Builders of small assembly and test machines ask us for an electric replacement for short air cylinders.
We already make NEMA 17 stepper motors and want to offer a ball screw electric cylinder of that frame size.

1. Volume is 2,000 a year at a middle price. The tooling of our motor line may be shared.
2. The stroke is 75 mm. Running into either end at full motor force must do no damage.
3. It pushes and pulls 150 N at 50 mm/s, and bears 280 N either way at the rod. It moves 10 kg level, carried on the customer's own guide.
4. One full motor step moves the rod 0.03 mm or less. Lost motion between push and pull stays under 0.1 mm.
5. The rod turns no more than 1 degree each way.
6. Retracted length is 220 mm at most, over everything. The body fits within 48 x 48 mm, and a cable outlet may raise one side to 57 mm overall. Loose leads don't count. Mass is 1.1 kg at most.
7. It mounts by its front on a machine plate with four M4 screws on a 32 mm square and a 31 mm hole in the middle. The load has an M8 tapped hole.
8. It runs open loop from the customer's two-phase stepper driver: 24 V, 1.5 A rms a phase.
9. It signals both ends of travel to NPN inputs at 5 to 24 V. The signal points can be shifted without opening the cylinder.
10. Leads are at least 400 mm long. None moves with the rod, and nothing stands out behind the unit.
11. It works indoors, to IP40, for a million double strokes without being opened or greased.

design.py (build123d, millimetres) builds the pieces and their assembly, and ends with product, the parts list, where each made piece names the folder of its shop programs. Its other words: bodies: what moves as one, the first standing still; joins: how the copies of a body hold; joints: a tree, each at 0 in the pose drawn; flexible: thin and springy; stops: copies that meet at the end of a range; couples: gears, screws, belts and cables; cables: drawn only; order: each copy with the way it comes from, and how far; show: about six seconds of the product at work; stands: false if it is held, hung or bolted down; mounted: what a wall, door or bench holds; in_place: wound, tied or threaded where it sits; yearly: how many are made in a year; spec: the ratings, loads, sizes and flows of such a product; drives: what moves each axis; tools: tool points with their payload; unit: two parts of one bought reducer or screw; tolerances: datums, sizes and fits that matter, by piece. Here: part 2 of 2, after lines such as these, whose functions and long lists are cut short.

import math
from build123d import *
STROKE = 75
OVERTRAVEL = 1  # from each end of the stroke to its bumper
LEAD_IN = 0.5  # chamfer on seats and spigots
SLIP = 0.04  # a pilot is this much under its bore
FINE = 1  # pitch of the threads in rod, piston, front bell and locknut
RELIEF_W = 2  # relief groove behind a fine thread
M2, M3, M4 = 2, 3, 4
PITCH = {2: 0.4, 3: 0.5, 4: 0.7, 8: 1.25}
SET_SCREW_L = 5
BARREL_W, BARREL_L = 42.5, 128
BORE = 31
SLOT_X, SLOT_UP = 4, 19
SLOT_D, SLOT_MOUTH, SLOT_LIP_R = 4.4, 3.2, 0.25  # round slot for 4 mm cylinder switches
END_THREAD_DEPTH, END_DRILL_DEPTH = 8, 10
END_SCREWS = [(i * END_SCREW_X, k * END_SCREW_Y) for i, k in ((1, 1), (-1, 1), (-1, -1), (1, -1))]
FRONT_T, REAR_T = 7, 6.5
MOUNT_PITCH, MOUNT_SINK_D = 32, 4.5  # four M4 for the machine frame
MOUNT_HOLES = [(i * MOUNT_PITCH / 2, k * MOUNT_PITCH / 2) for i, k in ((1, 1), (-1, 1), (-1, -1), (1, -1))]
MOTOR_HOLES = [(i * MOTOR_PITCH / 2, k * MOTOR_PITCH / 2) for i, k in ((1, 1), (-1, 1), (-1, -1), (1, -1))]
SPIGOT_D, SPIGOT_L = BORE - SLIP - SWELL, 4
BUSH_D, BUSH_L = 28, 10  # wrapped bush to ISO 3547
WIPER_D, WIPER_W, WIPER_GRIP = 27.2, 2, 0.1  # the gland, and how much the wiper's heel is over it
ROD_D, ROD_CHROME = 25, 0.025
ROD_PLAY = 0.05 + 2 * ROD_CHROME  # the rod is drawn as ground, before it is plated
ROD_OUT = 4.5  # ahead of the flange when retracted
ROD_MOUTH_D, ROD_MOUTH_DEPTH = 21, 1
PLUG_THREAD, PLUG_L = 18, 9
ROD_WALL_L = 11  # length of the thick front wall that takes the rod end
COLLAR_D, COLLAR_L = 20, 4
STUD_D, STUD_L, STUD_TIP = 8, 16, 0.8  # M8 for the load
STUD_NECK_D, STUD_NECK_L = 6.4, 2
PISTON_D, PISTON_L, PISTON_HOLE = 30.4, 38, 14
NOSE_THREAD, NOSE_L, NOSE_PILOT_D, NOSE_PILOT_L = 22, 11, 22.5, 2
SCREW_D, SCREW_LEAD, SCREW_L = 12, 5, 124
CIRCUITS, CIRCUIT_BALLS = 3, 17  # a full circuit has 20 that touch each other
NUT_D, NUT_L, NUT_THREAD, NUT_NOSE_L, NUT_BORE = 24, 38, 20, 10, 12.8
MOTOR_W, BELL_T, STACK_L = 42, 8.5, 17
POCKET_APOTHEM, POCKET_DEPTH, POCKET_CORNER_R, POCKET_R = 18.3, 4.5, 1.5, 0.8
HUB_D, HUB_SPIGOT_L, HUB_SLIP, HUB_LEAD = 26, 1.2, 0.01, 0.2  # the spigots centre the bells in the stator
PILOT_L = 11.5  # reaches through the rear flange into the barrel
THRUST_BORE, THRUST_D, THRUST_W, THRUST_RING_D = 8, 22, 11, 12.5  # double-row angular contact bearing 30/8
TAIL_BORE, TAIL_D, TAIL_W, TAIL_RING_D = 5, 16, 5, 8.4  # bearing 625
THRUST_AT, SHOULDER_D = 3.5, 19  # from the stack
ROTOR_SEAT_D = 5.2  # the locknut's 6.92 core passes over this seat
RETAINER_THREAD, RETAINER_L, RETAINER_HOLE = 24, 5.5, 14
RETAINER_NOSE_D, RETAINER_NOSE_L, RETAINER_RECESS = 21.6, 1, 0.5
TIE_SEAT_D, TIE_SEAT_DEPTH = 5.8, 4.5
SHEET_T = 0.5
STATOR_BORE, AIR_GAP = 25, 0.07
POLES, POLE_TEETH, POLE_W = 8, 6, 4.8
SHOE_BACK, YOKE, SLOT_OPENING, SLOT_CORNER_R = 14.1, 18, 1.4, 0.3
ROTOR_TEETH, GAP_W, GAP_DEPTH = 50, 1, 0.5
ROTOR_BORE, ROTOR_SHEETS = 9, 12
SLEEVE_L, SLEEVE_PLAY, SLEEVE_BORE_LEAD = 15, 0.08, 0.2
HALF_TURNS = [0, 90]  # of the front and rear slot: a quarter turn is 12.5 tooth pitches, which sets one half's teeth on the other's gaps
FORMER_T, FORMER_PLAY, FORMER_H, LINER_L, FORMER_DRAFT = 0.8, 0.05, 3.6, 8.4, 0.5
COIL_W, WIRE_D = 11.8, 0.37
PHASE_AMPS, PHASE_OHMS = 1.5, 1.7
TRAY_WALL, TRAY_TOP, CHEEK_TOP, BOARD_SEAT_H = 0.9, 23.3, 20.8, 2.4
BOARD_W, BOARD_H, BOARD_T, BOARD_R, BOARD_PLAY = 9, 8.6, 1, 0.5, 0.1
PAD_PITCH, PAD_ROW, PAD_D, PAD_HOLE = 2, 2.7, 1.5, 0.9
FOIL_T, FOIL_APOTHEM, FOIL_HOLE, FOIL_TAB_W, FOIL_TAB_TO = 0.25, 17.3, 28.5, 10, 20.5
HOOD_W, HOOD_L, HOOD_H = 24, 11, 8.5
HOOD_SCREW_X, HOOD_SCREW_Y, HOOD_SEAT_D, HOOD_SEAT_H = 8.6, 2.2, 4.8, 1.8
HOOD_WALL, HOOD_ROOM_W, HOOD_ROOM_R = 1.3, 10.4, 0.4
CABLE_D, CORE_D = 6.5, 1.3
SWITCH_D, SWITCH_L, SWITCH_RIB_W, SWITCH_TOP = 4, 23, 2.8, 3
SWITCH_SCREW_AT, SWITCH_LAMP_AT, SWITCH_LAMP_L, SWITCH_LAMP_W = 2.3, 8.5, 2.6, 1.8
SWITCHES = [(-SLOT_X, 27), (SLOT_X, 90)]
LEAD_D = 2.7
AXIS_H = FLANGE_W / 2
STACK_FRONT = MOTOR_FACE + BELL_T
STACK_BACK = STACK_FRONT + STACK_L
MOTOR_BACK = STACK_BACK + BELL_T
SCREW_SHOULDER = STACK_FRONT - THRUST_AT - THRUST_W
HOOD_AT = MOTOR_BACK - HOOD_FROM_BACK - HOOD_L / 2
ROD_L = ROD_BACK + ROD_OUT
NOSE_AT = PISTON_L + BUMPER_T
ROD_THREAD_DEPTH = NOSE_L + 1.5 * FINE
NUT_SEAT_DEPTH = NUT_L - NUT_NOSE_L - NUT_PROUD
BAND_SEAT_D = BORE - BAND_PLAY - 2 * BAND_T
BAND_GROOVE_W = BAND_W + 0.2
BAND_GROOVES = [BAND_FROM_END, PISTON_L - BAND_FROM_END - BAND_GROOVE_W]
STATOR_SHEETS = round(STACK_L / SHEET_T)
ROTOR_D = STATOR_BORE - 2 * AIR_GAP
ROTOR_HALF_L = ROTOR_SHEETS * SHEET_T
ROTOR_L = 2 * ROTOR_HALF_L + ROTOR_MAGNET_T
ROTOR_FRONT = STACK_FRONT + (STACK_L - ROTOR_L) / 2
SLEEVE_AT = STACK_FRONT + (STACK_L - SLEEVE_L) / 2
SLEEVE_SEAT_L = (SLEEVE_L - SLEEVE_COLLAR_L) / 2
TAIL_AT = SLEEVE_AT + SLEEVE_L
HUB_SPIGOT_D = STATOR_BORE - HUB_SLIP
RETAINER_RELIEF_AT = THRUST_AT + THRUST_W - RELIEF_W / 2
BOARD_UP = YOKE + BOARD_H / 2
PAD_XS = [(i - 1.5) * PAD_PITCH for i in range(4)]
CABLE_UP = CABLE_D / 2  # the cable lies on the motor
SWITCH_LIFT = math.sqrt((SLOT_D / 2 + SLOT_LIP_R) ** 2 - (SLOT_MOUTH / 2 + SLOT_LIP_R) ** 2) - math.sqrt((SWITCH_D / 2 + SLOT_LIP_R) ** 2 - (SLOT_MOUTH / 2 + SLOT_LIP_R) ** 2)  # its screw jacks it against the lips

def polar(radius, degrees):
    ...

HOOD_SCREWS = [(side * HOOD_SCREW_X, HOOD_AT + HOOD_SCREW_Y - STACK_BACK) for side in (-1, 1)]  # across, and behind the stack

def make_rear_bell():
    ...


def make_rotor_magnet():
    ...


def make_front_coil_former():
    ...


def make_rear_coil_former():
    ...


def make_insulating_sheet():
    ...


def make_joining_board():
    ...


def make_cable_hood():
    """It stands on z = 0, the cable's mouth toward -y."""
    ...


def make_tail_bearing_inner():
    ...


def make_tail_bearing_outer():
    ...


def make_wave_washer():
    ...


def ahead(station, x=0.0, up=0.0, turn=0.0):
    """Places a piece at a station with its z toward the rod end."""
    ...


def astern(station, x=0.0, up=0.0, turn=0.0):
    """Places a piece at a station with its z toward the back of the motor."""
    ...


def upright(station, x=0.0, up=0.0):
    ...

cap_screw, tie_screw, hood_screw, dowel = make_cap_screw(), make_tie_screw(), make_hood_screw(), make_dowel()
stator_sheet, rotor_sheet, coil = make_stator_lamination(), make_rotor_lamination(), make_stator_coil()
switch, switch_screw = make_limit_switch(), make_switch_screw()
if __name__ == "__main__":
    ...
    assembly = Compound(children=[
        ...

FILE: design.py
        astern(ROTOR_FRONT + ROTOR_HALF_L) * make_rotor_magnet(),  # Rotor magnet-1
        *[astern(ROTOR_FRONT + ROTOR_L - ROTOR_HALF_L + k * SHEET_T, turn=HALF_TURNS[1]) * rotor_sheet for k in range(ROTOR_SHEETS)],  # Rotor lamination
        astern(TAIL_AT) * make_tail_bearing_inner(),  # Tail bearing inner-1
        astern(TAIL_AT) * make_tail_bearing_outer(),  # Tail bearing outer-1
        astern(TAIL_AT + TAIL_W) * make_wave_washer(),  # Wave washer-1
        *[astern(STACK_FRONT + k * SHEET_T) * stator_sheet for k in range(STATOR_SHEETS)],  # Stator lamination
        ahead(STACK_FRONT) * make_front_coil_former(),  # Front coil former-1
        astern(STACK_BACK) * make_rear_coil_former(),  # Rear coil former-1
        *[ahead(STACK_FRONT + STACK_L / 2, turn=90 + k * 360 / POLES) * coil for k in range(POLES)],  # Stator coil
        astern(STACK_BACK + BOARD_SEAT_H, up=BOARD_UP) * make_joining_board(),  # Joining board-1
        astern(STACK_BACK + POCKET_DEPTH - FOIL_T) * make_insulating_sheet(),  # Insulating sheet-1
        astern(STACK_BACK) * make_rear_bell(),  # Rear bell-1
        *[astern(MOTOR_BACK - TIE_SEAT_DEPTH, x, up) * tie_screw for x, up in MOTOR_HOLES],  # Tie screw
        upright(HOOD_AT, up=MOTOR_W / 2) * make_cable_hood(),  # Cable hood-1
        *[upright(STACK_BACK + y, x, MOTOR_W / 2 + HOOD_SEAT_H) * hood_screw for x, y in HOOD_SCREWS],  # Hood screw
        *[ahead(station, x, SLOT_UP + SWITCH_LIFT) * switch for x, station in SWITCHES],  # Limit switch
        *[upright(station + SWITCH_SCREW_AT, x, SLOT_UP - SLOT_D / 2 + SET_SCREW_L + 0.05) * switch_screw for x, station in SWITCHES],  # Switch screw
    ])


def copies(piece, last, first=1):
    return [f"{piece}-{n}" for n in range(first, last + 1)]


def thread(male, d, pitch, start, end):
    """A thread between two points, or between two heights on the piece's own axis."""
    start, end = [list(p) if isinstance(p, tuple) else [0, 0, p] for p in (start, end)]
    return {"male": male, "d": d, "pitch": pitch, "from": start, "to": end}


def at(station, x=0.0, up=0.0):
    return [x, station, AXIS_H + up]


def lead(d, finish, *points):
    """A cable on the frame; each point is a place, or a place and a direction."""
    return {"d": d, "finish": finish, "through": [["frame", *p] if isinstance(p, tuple) else ["frame", p] for p in points]}


def put(way, travel, *names):
    return {"put": list(names), "from": way, "travel": travel}


FRONT, BACK, UP = [0, -1, 0], [0, 1, 0], [0, 0, 1]
BALL_SCREW = f"ball screw and nut 12 x 5, thread {SCREW_L} long, nut 24 x 38 with M20 x 1 nose, ends ground to drawing, packed with lithium grease, 6.1 kN"
THRUST_BEARING = "double-row angular contact ball bearing 30/8-2Z, 8 x 22 x 11, clearance C2, greased, 5.2 kN"
LIMIT_SWITCH = "magnetic limit switch D-M9N, NPN, 5 to 24 V, 40 mA, with 500 mm lead"
stator_sheets, rotor_sheets, coils = copies("Stator lamination", STATOR_SHEETS), copies("Rotor lamination", 2 * ROTOR_SHEETS), copies("Stator coil", POLES)
ball_nut = ["Ball nut-1", *copies("Deflector", CIRCUITS), *copies("Ball", CIRCUITS * CIRCUIT_BALLS)]
front_half, rear_half = rotor_sheets[:ROTOR_SHEETS], rotor_sheets[ROTOR_SHEETS:]
rotor_stack = [*front_half, "Rotor magnet-1", *rear_half]

MOTOR_CABLE_UP = MOTOR_W / 2 + CABLE_UP
LEAD_UP = SLOT_UP + SWITCH_LIFT
JACKET_END = HOOD_AT - HOOD_L / 2 + HOOD_WALL + 1.5  # past the throat
BOARD_AT = STACK_BACK + BOARD_SEAT_H
COIL_HEADS = STACK_BACK + FORMER_H
SPIGOT_AT = [HUB_SPIGOT_D / 2, 0, -HUB_SPIGOT_L / 2]
TOOTH_AT = 180 / ROTOR_TEETH
PHASE_R = {"A": 15.7, "B": 16.6}  # where the wire runs over the coil heads


def over_coils(phase, start, end):
    """The wire's way from the coil head at one angle to another angle."""
    steps = math.ceil(abs(end - start) / 12)
    return [at(COIL_HEADS + WIRE_D * (0.8 if k else 0.5), *polar(PHASE_R[phase], start + (end - start) * k / steps)) for k in range(steps + 1)]


def coil_lead(phase, start, end, x):
    pad = BOARD_UP - PAD_ROW
    return lead(WIRE_D, "copper", *over_coils(phase, start, end), at(COIL_HEADS + 0.8 * WIRE_D, x, YOKE), at(BOARD_AT + BOARD_T + WIRE_D / 2, x, pad))


def core(finish, x, up, pad_x):
    return lead(CORE_D, finish, (at(JACKET_END, x, MOTOR_CABLE_UP + up), BACK), (at(BOARD_AT, pad_x, BOARD_UP + PAD_ROW), BACK))


product = {
    "name": "Ball screw electric cylinder, NEMA 17, 75 mm stroke",
    "yearly": 2000,
    "pieces": {
        "Barrel": {"folder": "barrel", "material": "aluminium 6063-T6", "finish": "anodised aluminium",
                   "threads": [thread(False, M3, PITCH[M3], (x, y, z), (x, y, z + depth)) for x, y in END_SCREWS for z, depth in ((0, END_THREAD_DEPTH), (BARREL_L, -END_THREAD_DEPTH))]},
        "Front flange": {"folder": "front_flange", "material": "aluminium 6061-T6", "finish": "anodised aluminium",
                         "threads": [thread(False, M4, PITCH[M4], (x, y, FRONT_T), (x, y, 0)) for x, y in MOUNT_HOLES]},
        "Rear flange": {"folder": "rear_flange", "material": "aluminium 6061-T6", "finish": "anodised aluminium"},
        "Rod tube": {"folder": "rod_tube", "material": "stainless steel 304", "finish": "chrome",
                     "threads": [thread(False, NOSE_THREAD, FINE, NOSE_PILOT_L + LEAD_IN, ROD_THREAD_DEPTH), thread(False, PLUG_THREAD, FINE, ROD_L - ROD_MOUTH_DEPTH, ROD_L - ROD_WALL_L)]},
        "Rod end": {"folder": "rod_end", "material": "stainless steel 303", "finish": "stainless steel",
                    "threads": [thread(True, PLUG_THREAD, FINE, -PLUG_L, -RELIEF_W), thread(True, STUD_D, PITCH[STUD_D], COLLAR_L + STUD_L, COLLAR_L + STUD_NECK_L)]},
        "Piston": {"folder": "piston", "material": "aluminium 6061-T6", "finish": "aluminium",
                   "threads": [thread(True, NOSE_THREAD, FINE, NOSE_AT + NOSE_L, NOSE_AT + NOSE_PILOT_L + RELIEF_W), thread(False, NUT_THREAD, FINE, NUT_SEAT_DEPTH, PISTON_L - RELIEF_W)]},
        "Slider key": {"folder": "slider_key", "material": "acetal (POM)", "finish": "white plastic"},
        "Bumper": {"folder": "bumper", "material": "rubber NBR", "finish": "black rubber"},
        "Front bell": {"folder": "front_bell", "material": "aluminium A380", "finish": "black paint",
                       "threads": [thread(False, RETAINER_THREAD, FINE, BELL_T + PILOT_L, RETAINER_RELIEF_AT + RELIEF_W), *[thread(False, M3, PITCH[M3], (x, y, BELL_T), (x, y, 0)) for x, y in MOTOR_HOLES]]},
        "Rear bell": {"folder": "rear_bell", "material": "aluminium A380", "finish": "black paint"},
        "Bearing retainer": {"folder": "bearing_retainer", "material": "free-cutting steel 11SMnPb30", "finish": "blackened steel",
                             "threads": [thread(True, RETAINER_THREAD, FINE, RETAINER_NOSE_L, RETAINER_L)]},
        "Stator lamination": {"folder": "stator_lamination", "material": "electrical steel M400-50A", "finish": "black paint"},
        "Rotor lamination": {"folder": "rotor_lamination", "material": "electrical steel M400-50A", "finish": "grey steel"},
        "Rotor sleeve": {"folder": "rotor_sleeve", "material": "stainless steel 303", "finish": "stainless steel"},
        "Front coil former": {"folder": "front_former", "material": "PA6", "finish": "white plastic"},
        "Rear coil former": {"folder": "rear_former", "material": "PA6", "finish": "white plastic"},
        "Insulating sheet": {"folder": "insulating_sheet", "material": "PET", "finish": "white plastic"},
        "Joining board": {"folder": "joining_board", "material": "FR4", "finish": "green"},
        "Cable hood": {"folder": "cable_hood", "material": "PA6-GF30", "finish": "black plastic"},
        # Its journals are ground in one holding: h5 in the thrust bearing, r5 on the rotor's seat, k5 in the tail bearing, within 0.01 of run-out.
        "Ball screw": {"bought": BALL_SCREW, "material": "bearing steel", "finish": "bright steel",
                       "threads": [thread(True, THRUST_BORE, FINE, SCREW_SHOULDER - SLEEVE_AT, -THRUST_W + LEAD_IN)]},
        "Ball nut": {"bought": BALL_SCREW, "material": "bearing steel", "finish": "grey steel",
                     "threads": [thread(True, NUT_THREAD, FINE, NUT_L, NUT_L - NUT_NOSE_L + RELIEF_W)]},
        "Deflector": {"bought": BALL_SCREW, "material": "PA6", "finish": "#d9502b plastic"},
        "Ball": {"bought": BALL_SCREW, "material": "bearing steel", "finish": "bright steel"},
        "Stator coil": {"bought": "stepper motor winding, enamelled copper wire 0.335 mm, 38 turns, 1.5 A, 0.43 ohm", "material": "copper", "finish": "copper", "grams": 1.75},
        "Rotor magnet": {"bought": "ring magnet 23 x 10.5 x 1.5, oriented along, supplied unmagnetised, neodymium N38SH, 150 C", "material": "neodymium", "finish": "nickel", "grams": 3.7},  # sintered to order
        "Sensor magnet": {"bought": "block magnet 4 x 4 x 2, magnetised along the stroke, neodymium", "material": "neodymium", "finish": "nickel", "grams": 0.24},
        "Guide band": {"bought": "guide strip 4 x 1.5, acetal, cut to a split ring for a 31 bore", "material": "acetal (POM)", "finish": "#e6dcb4 plastic", "flexible": True},
        "Rod bush": {"bought": "wrapped composite bush 25 x 28 x 10", "material": "mild steel strip with sintered bronze and PTFE lining", "finish": "tin-plated steel", "grams": 9.4},
        # A narrow section from the seal maker, since the usual 25 x 33 is wider than the boss. Greased, its lip drags about 2 N.
        "Wiper": {"bought": "single-lip rod wiper 25 x 27.2 x 2/3, NBR", "material": "rubber NBR", "finish": "black rubber"},
        # Both rings are clamped. 0.011 of end play at most and 0.009 of give each way at 150 N lose 0.03 between push and pull; it bears 1.3 kN at rest.
        "Thrust bearing inner": {"bought": THRUST_BEARING, "material": "bearing steel", "finish": "bright steel", "grams": 5},
        "Thrust bearing outer": {"bought": THRUST_BEARING, "material": "bearing steel", "finish": "bright steel", "grams": 15},
        "Tail bearing inner": {"bought": "BEARING 625"},
        "Tail bearing outer": {"bought": "BEARING 625"},
        "Wave washer": {"bought": "wave spring washer for bearing 625, 15.6 x 12.8 x 0.2, 20 N", "material": "spring steel", "finish": "bright steel", "grams": 0.098, "flexible": True},
        "Locknut": {"bought": "ISO4035 M8x1"},
        "Limit switch": {"bought": LIMIT_SWITCH, "material": "PBT-GF30", "finish": "#d8d9cf plastic", "grams": 1,
                         "threads": [thread(False, M2, PITCH[M2], (0, SWITCH_TOP, -SWITCH_SCREW_AT), (0, -SWITCH_D / 2, -SWITCH_SCREW_AT))]},
        "Switch screw": {"bought": "slotted set screw M2 x 5", "material": "stainless steel 304", "finish": "stainless steel", "threads": [thread(True, M2, PITCH[M2], 0, -SET_SCREW_L)]},
        "Cap screw": {"bought": "ISO4762 M3x10", "finish": "stainless steel"},
        "Tie screw": {"bought": "ISO7045 M3x25", "finish": "zinc steel"},
        "Hood screw": {"bought": "ISO7045 M2x5", "finish": "blackened steel"},
        "Dowel": {"bought": "ISO2338 3x8"},
    },
    "bodies": {
        "frame": ["Barrel-1"],
        "rod": ["Rod tube-1", "Rod end-1", "Piston-1", *ball_nut, *copies("Sensor magnet", 2), *copies("Slider key", 2), *copies("Guide band", 2), *copies("Bumper", 2)],
        "rotor": ["Ball screw-1", "Locknut-1", "Thrust bearing inner-1", "Tail bearing inner-1", "Rotor sleeve-1", *rotor_stack],
    },
    # Every screw but the switches' has thread lock, and so have the fine threads of ball nut, piston, rod end, retainer and locknut.
    # These ring threads engage 3 to 8 pitches and are tightened on shoulders; the weakest bears over twenty times the stall force.
    "joins": [
        ["Rod bush-1", "Front flange-1", "press"],
        *[[name, "Barrel-1", "press"] for name in copies("Dowel", 3)],
        *[[name, "Piston-1", "press"] for name in copies("Slider key", 2)],  # only holds them for assembly; in use the barrel shuts them in
        *[[name, "Piston-1", "glue"] for name in (*copies("Bumper", 2), *copies("Sensor magnet", 2))],
        ["Tail bearing inner-1", "Ball screw-1", "press"],
        ["Rotor sleeve-1", "Ball screw-1", "press"],
        *[[a, b, "glue"] for stack in (front_half, rear_half, stator_sheets) for a, b in zip(stack, stack[1:])],  # bonding varnish, baked before the magnet comes near
        *[[name, "Rotor sleeve-1", "glue"] for name in rotor_sheets],  # retaining compound, cured cold
        *[[name, "Rotor magnet-1", "glue"] for name in (front_half[-1], rear_half[0])],  # the same
        ["Joining board-1", "Rear coil former-1", "glue"],
        ["Insulating sheet-1", "Rear bell-1", "glue"],  # self-adhesive film
    ],
    "joints": [
        {"name": "stroke", "type": "slide", "on": "frame", "moves": "rod", "at": at(0), "axis": FRONT, "range": [-OVERTRAVEL, STROKE + OVERTRAVEL]},
        {"name": "screw", "type": "hinge", "on": "frame", "moves": "rotor", "at": at(SCREW_SHOULDER), "axis": BACK},
    ],
    "stops": [{"joint": "stroke", "at": -OVERTRAVEL, "between": ["Bumper-2", "Front bell-1"]}, {"joint": "stroke", "at": STROKE + OVERTRAVEL, "between": ["Bumper-1", "Front flange-1"]}],
    "couples": [{"follows": "screw", "drive": "stroke", "ratio": 360 / SCREW_LEAD, "between": ["Ball screw-1", "Ball nut-1"], "unit": True}],
    # On a 5 mm lead at 90 %, less 8 N of drag, it stalls at 280 N. At 50 mm/s it needs 21 V and keeps 0.21 N m, against 0.14 for the rated 150 N.
    "drives": [{"joint": "stroke", "by": ["Stator coil-1", "Rotor magnet-1"], "rated": 150, "peak": 280, "speed": 50, "brake": False}],
    "tools": [{"on": "Rod end-1", "at": at(ROD_MOUTH_DEPTH - ROD_OUT - COLLAR_L - STUD_L), "payload_kg": 10}],
    # Supply rails, both from the machine's cabinet, which is not part of the cylinder:
    #   24 V, 2 A to a two-phase microstepping driver, set to 1.5 A rms a phase. The machine's stop button takes this rail away, and its relay then shorts both phases.
    #   5 to 24 V, 0.1 A to the two limit switches.
    # Motor: the driver's A+, A-, B+, B- through the black cable (4 x 0.25 mm2) to the joining board, then through four coils in series in each phase.
    # Home switch (rear) and end switch (front): one grey lead each, brown plus, blue 0 V, black NPN signal, 40 mA at most, to two inputs of the controller.
    # There is no brake, encoder or fan. The three leads are 500 mm long with bare ends; only their first part is drawn
    "cables": [
        lead(CABLE_D, "black rubber", (at(JACKET_END, 0, MOTOR_CABLE_UP), FRONT), (at(159, 0, MOTOR_CABLE_UP), FRONT), at(151, 0, 27.5), at(143.5, 0, 38), at(139.5, 0, 49), at(137, 0, 67), at(138, 0, 82)),
        lead(LEAD_D, "#b9b9bc plastic", (at(SWITCHES[0][1] + SWITCH_L, -SLOT_X, LEAD_UP), BACK), (at(66, -SLOT_X, LEAD_UP), BACK), at(93, -SLOT_X, 22), at(108, -2.5, 25), at(120.5, 1, 33), at(128, 4.5, 42), at(133, 7, 51.5), at(136.5, 9, 62.5), at(139, 10, 80)),
        lead(LEAD_D, "#b9b9bc plastic", (at(SWITCHES[1][1] + SWITCH_L, SLOT_X, LEAD_UP), BACK), at(125, SLOT_X, 23.5), at(132.5, 4.5, 33.5), at(138, 5, 45), at(144, 5.5, 57.5), at(152, 5.5, 80)),
        core("green plastic", -1.7, 0.3, PAD_XS[0]),  # B+
        core("red plastic", -0.7, 1.4, PAD_XS[1]),  # A+
        core("#e89a9a plastic", 0.7, 1.4, PAD_XS[2]),  # A-
        core("#9ad0a0 plastic", 1.7, 0.3, PAD_XS[3]),  # B-
        coil_lead("B", 135, 112, PAD_XS[0]),
        coil_lead("A", 90, 92, PAD_XS[1]),
        coil_lead("A", 5, 78, PAD_XS[2]),
        coil_lead("B", 50, 68, PAD_XS[3]),
        *[lead(WIRE_D, "copper", *over_coils("AB"[k % 2], 100 + 45 * k, 170 + 45 * k)) for k in range(POLES - 2)],  # four coils in series in each phase
    ],
    "order": [
        {"group": "stator", "steps": [
            {"put": stator_sheets[:1]},
            *[put(BACK, 5, name) for name in stator_sheets[1:]],
            put(FRONT, 15, "Front coil former-1"),
            put(BACK, 15, "Rear coil former-1"),
            {"put": coils, "in_place": "wound"},
            put(BACK, 10, "Joining board-1"),
        ]},
        # Each half is stacked on a keyed mandrel and baked.
        *[{"group": name, "steps": [{"put": half[:1]}, *[put(BACK, 5, sheet) for sheet in half[1:]]]} for name, half in (("front half", front_half), ("rear half", rear_half))],
        # The pack is bonded cold, ground on a mandrel in the sleeve's bore, washed, and only then magnetised in a pulse coil.
        {"group": "rotor pack", "steps": [{"put": ["Rotor sleeve-1"]}, put(FRONT, 12, "@front half"), put(BACK, 12, "Rotor magnet-1"), put(BACK, 12, "@rear half")]},
        {"group": "rear end", "steps": [{"put": ["Rear bell-1"]}, put(FRONT, 12, "Insulating sheet-1"), put(FRONT, 12, "Wave washer-1")]},
        {"group": "piston", "steps": [
            {"put": ["Piston-1"]},
            {"put": copies("Guide band", 2), "in_place": "opened"},
            put([-1, 0, 0], 10, "Slider key-1"),
            put([1, 0, 0], 10, "Slider key-2"),
            put(UP, 10, "Sensor magnet-1"),
            put([0, 0, -1], 10, "Sensor magnet-2"),
            put(FRONT, 20, "Bumper-1"),
            put(BACK, 10, "Bumper-2"),
        ]},
        {"group": "drive", "steps": [
            {"put": ["Front bell-1"]},
            put(FRONT, 25, "Thrust bearing inner-1", "Thrust bearing outer-1"),
            put(FRONT, 15, "Bearing retainer-1"),
            put(FRONT, 50, "Ball screw-1", *ball_nut),
            put(BACK, 35, "Locknut-1"),
            put(BACK, 30, "@rotor pack"),  # the press bears on the screw's free end, not on the thrust bearing
            put(BACK, 15, "Tail bearing inner-1", "Tail bearing outer-1"),
            put(BACK, 35, "@stator"),
            put(BACK, 15, "@rear end"),
            put(BACK, 35, *copies("Tie screw", 4)),
            put(UP, 15, "Cable hood-1"),
            put(UP, 15, *copies("Hood screw", 2)),
            put(FRONT, 130, "@piston"),
            put(FRONT, 85, "Rod tube-1"),
            put(FRONT, 15, "Rod end-1"),  # tightened outside the barrel, so that the keys take none of that torque
        ]},
        {"group": "head", "steps": [{"put": ["Front flange-1"]}, put(BACK, 20, "Wiper-1"), put(BACK, 15, "Rod bush-1")]},
        {"put": ["Barrel-1"]},
        put(FRONT, 10, "Dowel-1"),
        put(BACK, 10, "Dowel-2", "Dowel-3"),
        put(BACK, 10, "Rear flange-1"),
        put(BACK, 20, *copies("Cap screw", 8, 5)),
        # Screw, bore, keyways, rod and the inside of the wiper get lithium grease NLGI 2, 5 g in all, for life. More goes in down the hollow rod, with the rod end off.
        put(BACK, 175, "@drive"),
        put(FRONT, 15, *copies("Cap screw", 12, 9)),
        put(FRONT, 40, "@head"),
        put(FRONT, 20, *copies("Cap screw", 4)),
        put(FRONT, 125, *copies("Limit switch", 2)),
        put(UP, 10, *copies("Switch screw", 2)),
    ],
    "show": [{"move": {"stroke": STROKE}, "seconds": 2.5}, {"move": {"stroke": 45}, "seconds": 1}, {"move": {"stroke": 60}, "seconds": 0.5}, {"move": {"stroke": 0}, "seconds": 2}],
    "tolerances": {
        "Barrel": {"general": "ISO 2768-mK", "datums": [[0, -BORE / 2 - 1, 0], [0, BORE / 2, BARREL_L / 2]], "features": [{"at": [0, BORE / 2, BARREL_L / 2], "size": "H8", "ra": 0.8}]},
        # The bush takes its size from its seat, 24.99 to 25.08; the plated rod runs in it with 0.04 to 0.15 of play.
        "Front flange": {"general": "ISO 2768-mK", "datums": [[0, -BORE / 2 - 2, 0], [SPIGOT_D / 2, 0, -SPIGOT_L / 2]], "features": [
            {"at": [SPIGOT_D / 2, 0, -SPIGOT_L / 2], "size": "h8"},
            {"at": [BUSH_D / 2, 0, BUSH_L / 2 - SPIGOT_L], "size": "H7", "position": 0.03},
            {"at": [WIPER_D / 2, 0, BUSH_L + WIPER_W / 2 - SPIGOT_L], "size": "H9"}]},
        "Rod tube": {"general": "ISO 2768-mK", "features": [
            {"at": [(ROD_D - ROD_PLAY) / 2, 0, ROD_L / 2], "size": "h7", "ra": 0.2},
            {"at": [NOSE_PILOT_D / 2, 0, NOSE_PILOT_L / 2], "size": "H7"}]},
        "Piston": {"general": "ISO 2768-mK", "datums": [[NUT_D / 2 + 1, 0, 0], [NUT_D / 2, 0, NUT_SEAT_DEPTH / 2]], "features": [
            {"at": [NUT_D / 2, 0, NUT_SEAT_DEPTH / 2], "size": "H7"},
            {"at": [(NOSE_PILOT_D - SLIP) / 2, 0, NOSE_AT + NOSE_PILOT_L / 2], "size": "h7", "position": 0.03},
            *[{"at": [BAND_SEAT_D / 2, 0, z + BAND_GROOVE_W / 2], "size": "h8", "position": 0.03} for z in BAND_GROOVES]]},
        # Of the 0.07 air gap these use 0.055 at worst: spigot in the stator 0.015, seat to spigot 0.01, bearing in its seat 0.011, its clearance 0.005,
        # run-out of journal and rotor 0.01, and the rotor's size 0.004.
        "Front bell": {"general": "ISO 2768-mK", "datums": [[POCKET_APOTHEM + 1, 0, 0], SPIGOT_AT], "features": [
            {"at": SPIGOT_AT, "size": "js6"},
            {"at": [THRUST_D / 2, 0, THRUST_AT + THRUST_W / 2], "size": "H6", "position": 0.02},
            {"at": [(BORE - SLIP) / 2, 0, BELL_T + PILOT_L / 2], "size": "h7", "position": 0.03}]},
        "Rear bell": {"general": "ISO 2768-mK", "datums": [[POCKET_APOTHEM + 1, 0, 0], SPIGOT_AT], "features": [
            {"at": SPIGOT_AT, "size": "js6"},
            {"at": [TAIL_D / 2, 0, TAIL_W / 2], "size": "H6", "position": 0.02}]},
        "Stator lamination": {"general": "ISO 2768-fH", "features": [{"at": [*polar(STATOR_BORE / 2, TOOTH_AT), SHEET_T / 2], "size": "H6"}]},
        "Rotor lamination": {"general": "ISO 2768-fH", "features": [{"at": [*polar(ROTOR_D / 2, TOOTH_AT), SHEET_T / 2], "size": "h6"}]},  # true to the sleeve's bore within 0.01
        # Slots are H9 and tabs h9. Both halves are turned the same way against their slots while the bond cures, so that this play cancels.
        "Rotor sleeve": {"general": "ISO 2768-fH", "datums": [[-ROTOR_SEAT_D / 2 - 1, 0, 0], [ROTOR_SEAT_D / 2, 0, SLEEVE_L / 2]], "features": [
            {"at": [ROTOR_SEAT_D / 2, 0, SLEEVE_L / 2], "size": "H6"},
            *[{"at": [-(ROTOR_BORE - SLEEVE_PLAY) / 2, 0, z], "size": "h8"} for z in (SLEEVE_SEAT_L / 2, SLEEVE_L - SLEEVE_SEAT_L / 2)]]},
    },
    "stands": False,
    "mounted": ["Front flange-1"],
    "spec": {
        "size": [199, 43, 51], "grams": 880, "volts": 24,
        "watts": 2 * PHASE_AMPS ** 2 * PHASE_OHMS + 7.5,  # copper loss, and 150 N at 50 mm/s
        "ip": 40,  # an estimate; the barrel breathes through the motor and past the cable
        "mates": [["Front flange-1", f"holes {MOUNT_PITCH}"], ["Rod end-1", f"M{STUD_D}"]],
        "loads": [{"on": "Rod end-1", "newtons": 280, "way": BACK}, {"on": "Rod end-1", "newtons": 280, "way": FRONT}],
    },
}
